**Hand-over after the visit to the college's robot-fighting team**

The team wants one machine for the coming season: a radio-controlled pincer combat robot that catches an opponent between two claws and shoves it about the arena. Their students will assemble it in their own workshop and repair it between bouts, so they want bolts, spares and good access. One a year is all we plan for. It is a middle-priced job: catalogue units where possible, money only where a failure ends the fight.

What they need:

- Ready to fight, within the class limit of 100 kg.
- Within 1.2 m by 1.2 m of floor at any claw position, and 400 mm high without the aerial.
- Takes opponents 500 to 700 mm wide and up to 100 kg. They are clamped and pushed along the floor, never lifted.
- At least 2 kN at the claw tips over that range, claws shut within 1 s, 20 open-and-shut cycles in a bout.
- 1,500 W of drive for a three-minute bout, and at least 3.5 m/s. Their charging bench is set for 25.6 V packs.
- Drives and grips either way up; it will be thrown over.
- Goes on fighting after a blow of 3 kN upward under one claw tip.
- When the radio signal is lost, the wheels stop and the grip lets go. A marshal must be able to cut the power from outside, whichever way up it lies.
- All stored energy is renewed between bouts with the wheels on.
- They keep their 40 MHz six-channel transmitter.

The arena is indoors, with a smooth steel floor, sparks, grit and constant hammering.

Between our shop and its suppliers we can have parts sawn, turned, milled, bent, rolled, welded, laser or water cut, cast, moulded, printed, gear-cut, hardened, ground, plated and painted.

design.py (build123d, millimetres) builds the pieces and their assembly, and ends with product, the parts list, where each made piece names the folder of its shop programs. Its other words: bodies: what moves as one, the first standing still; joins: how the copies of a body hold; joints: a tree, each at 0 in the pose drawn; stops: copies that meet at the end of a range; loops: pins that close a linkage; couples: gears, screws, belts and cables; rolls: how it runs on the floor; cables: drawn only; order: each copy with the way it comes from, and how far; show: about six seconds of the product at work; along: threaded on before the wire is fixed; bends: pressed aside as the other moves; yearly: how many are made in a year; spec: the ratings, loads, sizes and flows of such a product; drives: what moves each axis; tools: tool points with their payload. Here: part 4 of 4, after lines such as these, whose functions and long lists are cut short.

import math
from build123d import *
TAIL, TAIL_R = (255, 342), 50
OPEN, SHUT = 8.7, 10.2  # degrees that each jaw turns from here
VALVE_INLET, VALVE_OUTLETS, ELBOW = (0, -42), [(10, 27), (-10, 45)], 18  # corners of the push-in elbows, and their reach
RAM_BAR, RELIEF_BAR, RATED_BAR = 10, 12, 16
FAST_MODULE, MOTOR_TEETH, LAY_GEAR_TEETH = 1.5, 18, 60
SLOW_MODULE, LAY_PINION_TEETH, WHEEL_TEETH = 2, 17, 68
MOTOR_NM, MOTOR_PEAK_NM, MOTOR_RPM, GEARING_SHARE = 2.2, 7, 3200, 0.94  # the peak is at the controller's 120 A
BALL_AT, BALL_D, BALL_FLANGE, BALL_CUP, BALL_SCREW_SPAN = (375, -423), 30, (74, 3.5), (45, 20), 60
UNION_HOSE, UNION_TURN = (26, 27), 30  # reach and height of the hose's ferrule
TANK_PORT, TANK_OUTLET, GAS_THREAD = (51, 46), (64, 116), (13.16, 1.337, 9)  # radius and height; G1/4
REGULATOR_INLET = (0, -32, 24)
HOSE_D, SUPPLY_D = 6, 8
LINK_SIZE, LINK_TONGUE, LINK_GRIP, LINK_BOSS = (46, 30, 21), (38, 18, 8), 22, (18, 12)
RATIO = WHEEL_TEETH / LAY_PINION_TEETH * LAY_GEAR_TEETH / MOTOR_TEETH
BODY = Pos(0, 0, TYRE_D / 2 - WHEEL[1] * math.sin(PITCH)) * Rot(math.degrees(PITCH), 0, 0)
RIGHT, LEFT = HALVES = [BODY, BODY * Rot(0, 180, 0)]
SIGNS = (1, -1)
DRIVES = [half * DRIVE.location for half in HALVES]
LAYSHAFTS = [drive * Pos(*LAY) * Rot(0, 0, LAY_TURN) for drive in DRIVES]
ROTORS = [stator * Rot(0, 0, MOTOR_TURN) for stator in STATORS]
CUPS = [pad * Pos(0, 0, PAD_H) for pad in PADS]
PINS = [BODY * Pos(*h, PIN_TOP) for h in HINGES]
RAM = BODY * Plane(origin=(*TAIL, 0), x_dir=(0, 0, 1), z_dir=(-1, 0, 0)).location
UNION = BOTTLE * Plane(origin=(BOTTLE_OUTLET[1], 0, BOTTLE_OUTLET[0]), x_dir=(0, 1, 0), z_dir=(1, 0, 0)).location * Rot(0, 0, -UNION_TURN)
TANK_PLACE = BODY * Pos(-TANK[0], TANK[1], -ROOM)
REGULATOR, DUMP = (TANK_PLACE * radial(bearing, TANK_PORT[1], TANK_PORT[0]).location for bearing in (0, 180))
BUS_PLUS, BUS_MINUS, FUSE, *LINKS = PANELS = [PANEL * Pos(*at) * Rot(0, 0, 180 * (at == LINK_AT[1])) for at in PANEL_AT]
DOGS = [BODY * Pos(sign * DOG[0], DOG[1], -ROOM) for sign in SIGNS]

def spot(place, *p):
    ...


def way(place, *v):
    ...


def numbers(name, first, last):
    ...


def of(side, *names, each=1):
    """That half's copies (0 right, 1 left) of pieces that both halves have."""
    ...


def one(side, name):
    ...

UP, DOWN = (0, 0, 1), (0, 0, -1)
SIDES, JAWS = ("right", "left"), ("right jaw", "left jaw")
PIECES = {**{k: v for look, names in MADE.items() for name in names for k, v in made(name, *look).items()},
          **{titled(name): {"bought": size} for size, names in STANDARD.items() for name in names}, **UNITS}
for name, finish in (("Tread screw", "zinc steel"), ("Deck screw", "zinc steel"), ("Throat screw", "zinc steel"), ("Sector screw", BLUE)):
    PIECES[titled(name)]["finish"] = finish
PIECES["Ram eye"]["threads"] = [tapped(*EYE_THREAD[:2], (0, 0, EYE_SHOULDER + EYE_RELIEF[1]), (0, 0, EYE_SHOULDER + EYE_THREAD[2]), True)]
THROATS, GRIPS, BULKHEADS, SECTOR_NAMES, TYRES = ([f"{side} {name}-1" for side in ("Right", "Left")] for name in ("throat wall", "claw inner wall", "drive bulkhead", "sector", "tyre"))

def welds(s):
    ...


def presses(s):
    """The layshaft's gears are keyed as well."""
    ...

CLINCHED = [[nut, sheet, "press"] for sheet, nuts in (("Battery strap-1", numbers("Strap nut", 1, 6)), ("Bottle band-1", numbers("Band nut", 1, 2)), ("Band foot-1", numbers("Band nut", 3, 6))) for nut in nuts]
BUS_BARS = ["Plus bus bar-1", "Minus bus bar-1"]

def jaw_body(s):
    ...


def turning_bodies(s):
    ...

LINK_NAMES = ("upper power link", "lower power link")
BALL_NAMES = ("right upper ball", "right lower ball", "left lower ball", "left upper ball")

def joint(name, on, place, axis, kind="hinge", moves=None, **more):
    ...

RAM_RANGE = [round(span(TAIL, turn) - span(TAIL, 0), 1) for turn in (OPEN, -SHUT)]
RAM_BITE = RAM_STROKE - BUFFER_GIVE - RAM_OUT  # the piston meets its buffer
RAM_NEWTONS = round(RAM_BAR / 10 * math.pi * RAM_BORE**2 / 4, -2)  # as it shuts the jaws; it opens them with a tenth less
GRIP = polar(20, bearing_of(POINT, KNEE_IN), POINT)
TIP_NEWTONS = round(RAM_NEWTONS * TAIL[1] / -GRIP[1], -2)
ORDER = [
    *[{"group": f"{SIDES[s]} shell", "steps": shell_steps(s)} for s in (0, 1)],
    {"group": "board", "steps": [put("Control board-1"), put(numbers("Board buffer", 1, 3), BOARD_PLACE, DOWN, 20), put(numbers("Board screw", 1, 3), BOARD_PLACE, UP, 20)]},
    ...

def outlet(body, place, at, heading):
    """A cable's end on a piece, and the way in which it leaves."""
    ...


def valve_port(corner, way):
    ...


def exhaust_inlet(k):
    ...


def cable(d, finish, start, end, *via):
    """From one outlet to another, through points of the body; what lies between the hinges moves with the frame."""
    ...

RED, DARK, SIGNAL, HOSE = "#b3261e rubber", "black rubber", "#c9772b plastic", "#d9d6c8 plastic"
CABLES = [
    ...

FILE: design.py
    cable(HOSE_D, DARK, outlet(JAWS[1], UNION, (UNION_HOSE[0], 0, UNION_HOSE[1]), (1, 0, 0)), outlet(JAWS[1], REGULATOR, REGULATOR_INLET, (0, -1, 0)),
          (-263, -6, -49), (-225, -21, -47)),  # bottle to regulator
    cable(SUPPLY_D, HOSE, outlet(JAWS[1], TANK_PLACE, (TANK_OUTLET[0], 0, TANK_OUTLET[1]), (1, 0, 0)), valve_port(VALVE_INLET, -1),
          (-164, -72, 28), (-115, -64, -1), (-94, -46, -62), (-82, 2, -78), (-62, 38, -72), (-27, 74, -61)),  # tank to valve
    cable(HOSE_D, HOSE, valve_port(VALVE_OUTLETS[0], 1), exhaust_inlet(0), (-10, 187, -18), (32, 184, -49), (75, 205, -5), (77, 260, -14)),  # to the ram's cap end
    cable(HOSE_D, HOSE, valve_port(VALVE_OUTLETS[1], 1), exhaust_inlet(1), (-24, 163, 17), (-30, 182, -17), (-37, 206, -44), (-28, 236, -41), (-21, 255, 18)),  # to its rod end
]

product = {
    "name": "Pincer combat robot",
    "yearly": 1,
    "pieces": PIECES,
    "bodies": {
        "frame": ["Keel-1"], "right jaw": jaw_body(0), "left jaw": jaw_body(1),
        "barrel": ["Ram barrel-1", "Ram buffer-1", "Ram eye-1", "Eye bush-1", *of(0, "Quick exhaust valve", each=2)], "rod": ["Ram rod-1", "Ram eye-2", "Eye bush-2"],
        "stop link": ["Stop link-1"], **{name: [one(k, "Removable link")] for k, name in enumerate(LINK_NAMES)},
        **turning_bodies(0), **turning_bodies(1), **{name: [one(k, "Support ball")] for k, name in enumerate(BALL_NAMES)}},
    "joins": [*welds(0), *welds(1), *presses(0), *presses(1), *CLINCHED, ["Antenna plug-1", "Hinge pin-1", "press"], ["Lead bush-1", "Hinge pin-1", "glue"],
              ["Loom tie-1", "Right top plate-1", "tie"], ["Bottle band-1", "Band foot-1", "weld"], ["Bottle liner-1", "Bottle band-1", "glue"], ["Bottle liner-1", "Gas bottle-1", "clamp"],
              ["Ram buffer-1", "Ram barrel-1", "glue"],  # as sold
              *[[one(k, "Stud base"), bar, "glue"] for k, bar in enumerate(BUS_BARS)],  # as sold: the studs' heads are moulded into the base
              *[[*of(s, "Circlip", "Hinge pin"), "snap"] for s in (0, 1)],
              *[[collar, "Battery-1", "glue"] for collar in numbers("Foam collar", 1, 2)], *[[tie, "Receiver-1", "tie"] for tie in numbers("Cable tie", 1, 3)]],
    "joints": [
        joint("right jaw", "frame", PINS[0], UP, range=[-SHUT, OPEN]),
        joint("left jaw", "frame", PINS[1], UP, range=[-OPEN, SHUT]),
        joint("tail pin", "right jaw", BODY * Pos(*TAIL), UP, moves="barrel", range=[-OPEN, SHUT]),
        joint("ram", "barrel", RAM, UP, "slide", "rod", range=RAM_RANGE),
        joint("stop link", "right jaw", DOGS[0], UP, range=[-OPEN, SHUT]),
        *[joint(name, "right jaw", LINKS[k], (0, 1, 0), "slide", range=[0, LINK_TONGUE[1] + 2], comes_out=True, holds_by=of(k, "Removable link", "Link socket"))
          for k, name in enumerate(LINK_NAMES)],  # by their contact springs
        *[joint(f"{SIDES[s]} {name}", f"{SIDES[s]} jaw", places[s], (0, 0, SIGNS[s])) for s in (0, 1) for name, places in (("wheel", DRIVES), ("layshaft", LAYSHAFTS), ("rotor", ROTORS))],
        *[joint(name, f"{SIDES[k // 2]} jaw", CUPS[k] * Pos(0, 0, BALL_FLANGE[1]), UP, "ball", slack=True) for k, name in enumerate(BALL_NAMES)]],
    "loops": [{"between": ["rod", "left jaw"], "at": spot(LEFT, *TAIL, 0), "axis": way(BODY, *UP)},
              {"type": "slot", "between": ["stop link", "left jaw"], "at": spot(DOGS[1]), "axis": way(BODY, *UP), "along": [1, 0, 0]}],
    "couples": [
        {"follows": "left jaw", "drive": "right jaw", "ratio": -1, "between": list(reversed(SECTOR_NAMES))},
        *[{"follows": f"{SIDES[s]} layshaft", "drive": f"{SIDES[s]} wheel", "ratio": -WHEEL_TEETH / LAY_PINION_TEETH, "between": of(s, "Lay pinion", "Wheel gear")} for s in (0, 1)],
        *[{"follows": f"{SIDES[s]} rotor", "drive": f"{SIDES[s]} layshaft", "ratio": -LAY_GEAR_TEETH / MOTOR_TEETH, "between": of(s, "Motor pinion", "Lay gear")} for s in (0, 1)]],
    # Opening, the stop link takes the ram's pull 7 short of the stroke's end. Shutting, the buffer takes its push at 9 degrees, and the link backs it up.
    "bends": [["Ram buffer-1", "Ram rod-1"]],
    "stops": [{"joint": "ram", "at": end, "between": ["Stop dog-2", "Stop link-1"]} for end in RAM_RANGE],
    "drives": [
        {"joint": "ram", "by": ["Ram barrel-1", "Ram rod-1"], "rated": RAM_NEWTONS, "peak": RAM_NEWTONS, "speed": 300},  # as the outlet throttles are set
        *[{"joint": f"{SIDES[s]} wheel", "by": of(s, "Motor stator", "Motor rotor"), "rated": round(MOTOR_NM * RATIO * GEARING_SHARE),
           "peak": round(MOTOR_PEAK_NM * RATIO * GEARING_SHARE), "speed": round(6 * MOTOR_RPM / RATIO)} for s in (0, 1)]],
    "tools": [{"on": "Tip inner facet-1", "at": spot(RIGHT, *GRIP, 0), "payload_kg": 100}],  # an opponent, which is pushed along the floor and not carried
    "rolls": {"along": [0, -1, 0], "wheels": [[f"{SIDES[s]} wheel", TYRES[s]] for s in (0, 1)]},
    "cables": CABLES,
    "order": ORDER,
    "show": [
        {"move": {"ram": RAM_RANGE[0], "roll": -200}, "seconds": 1.2}, {"move": {"roll": 500}, "seconds": 1.5},
        {"move": {"ram": RAM_BITE}, "seconds": 0.8}, {"move": {"roll": 900}, "seconds": 1.2},
        {"move": {"ram": RAM_RANGE[0]}, "seconds": 0.8}, {"move": {"ram": 0, "roll": 0}, "seconds": 1.5}],
    "spec": {
        "grams": 99600,  # the budget of the 100 kg class, an estimate
        "size": [920, 1020, None], "use": "vehicle", "volts": 25.6, "watts": 1500, "run_hours": 0.05,
        "work": [{"drive": "ram", "by": "fluid", "out": "right jaw", "travel": 18, "newtons": 1.6e6, "rated": RAM_NEWTONS}],
        "loads": [*[{"on": one(s, "Tip inner facet"), "newtons": TIP_NEWTONS, "way": way(HALVES[s], 1, 0, 0), "at": spot(HALVES[s], *GRIP, 0)} for s in (0, 1)],
                  {"in": "Ram barrel-1", "bar": RELIEF_BAR}, {"in": "Buffer tank-1", "bar": RELIEF_BAR}, {"in": "Gas bottle-1", "bar": 190}]},
}
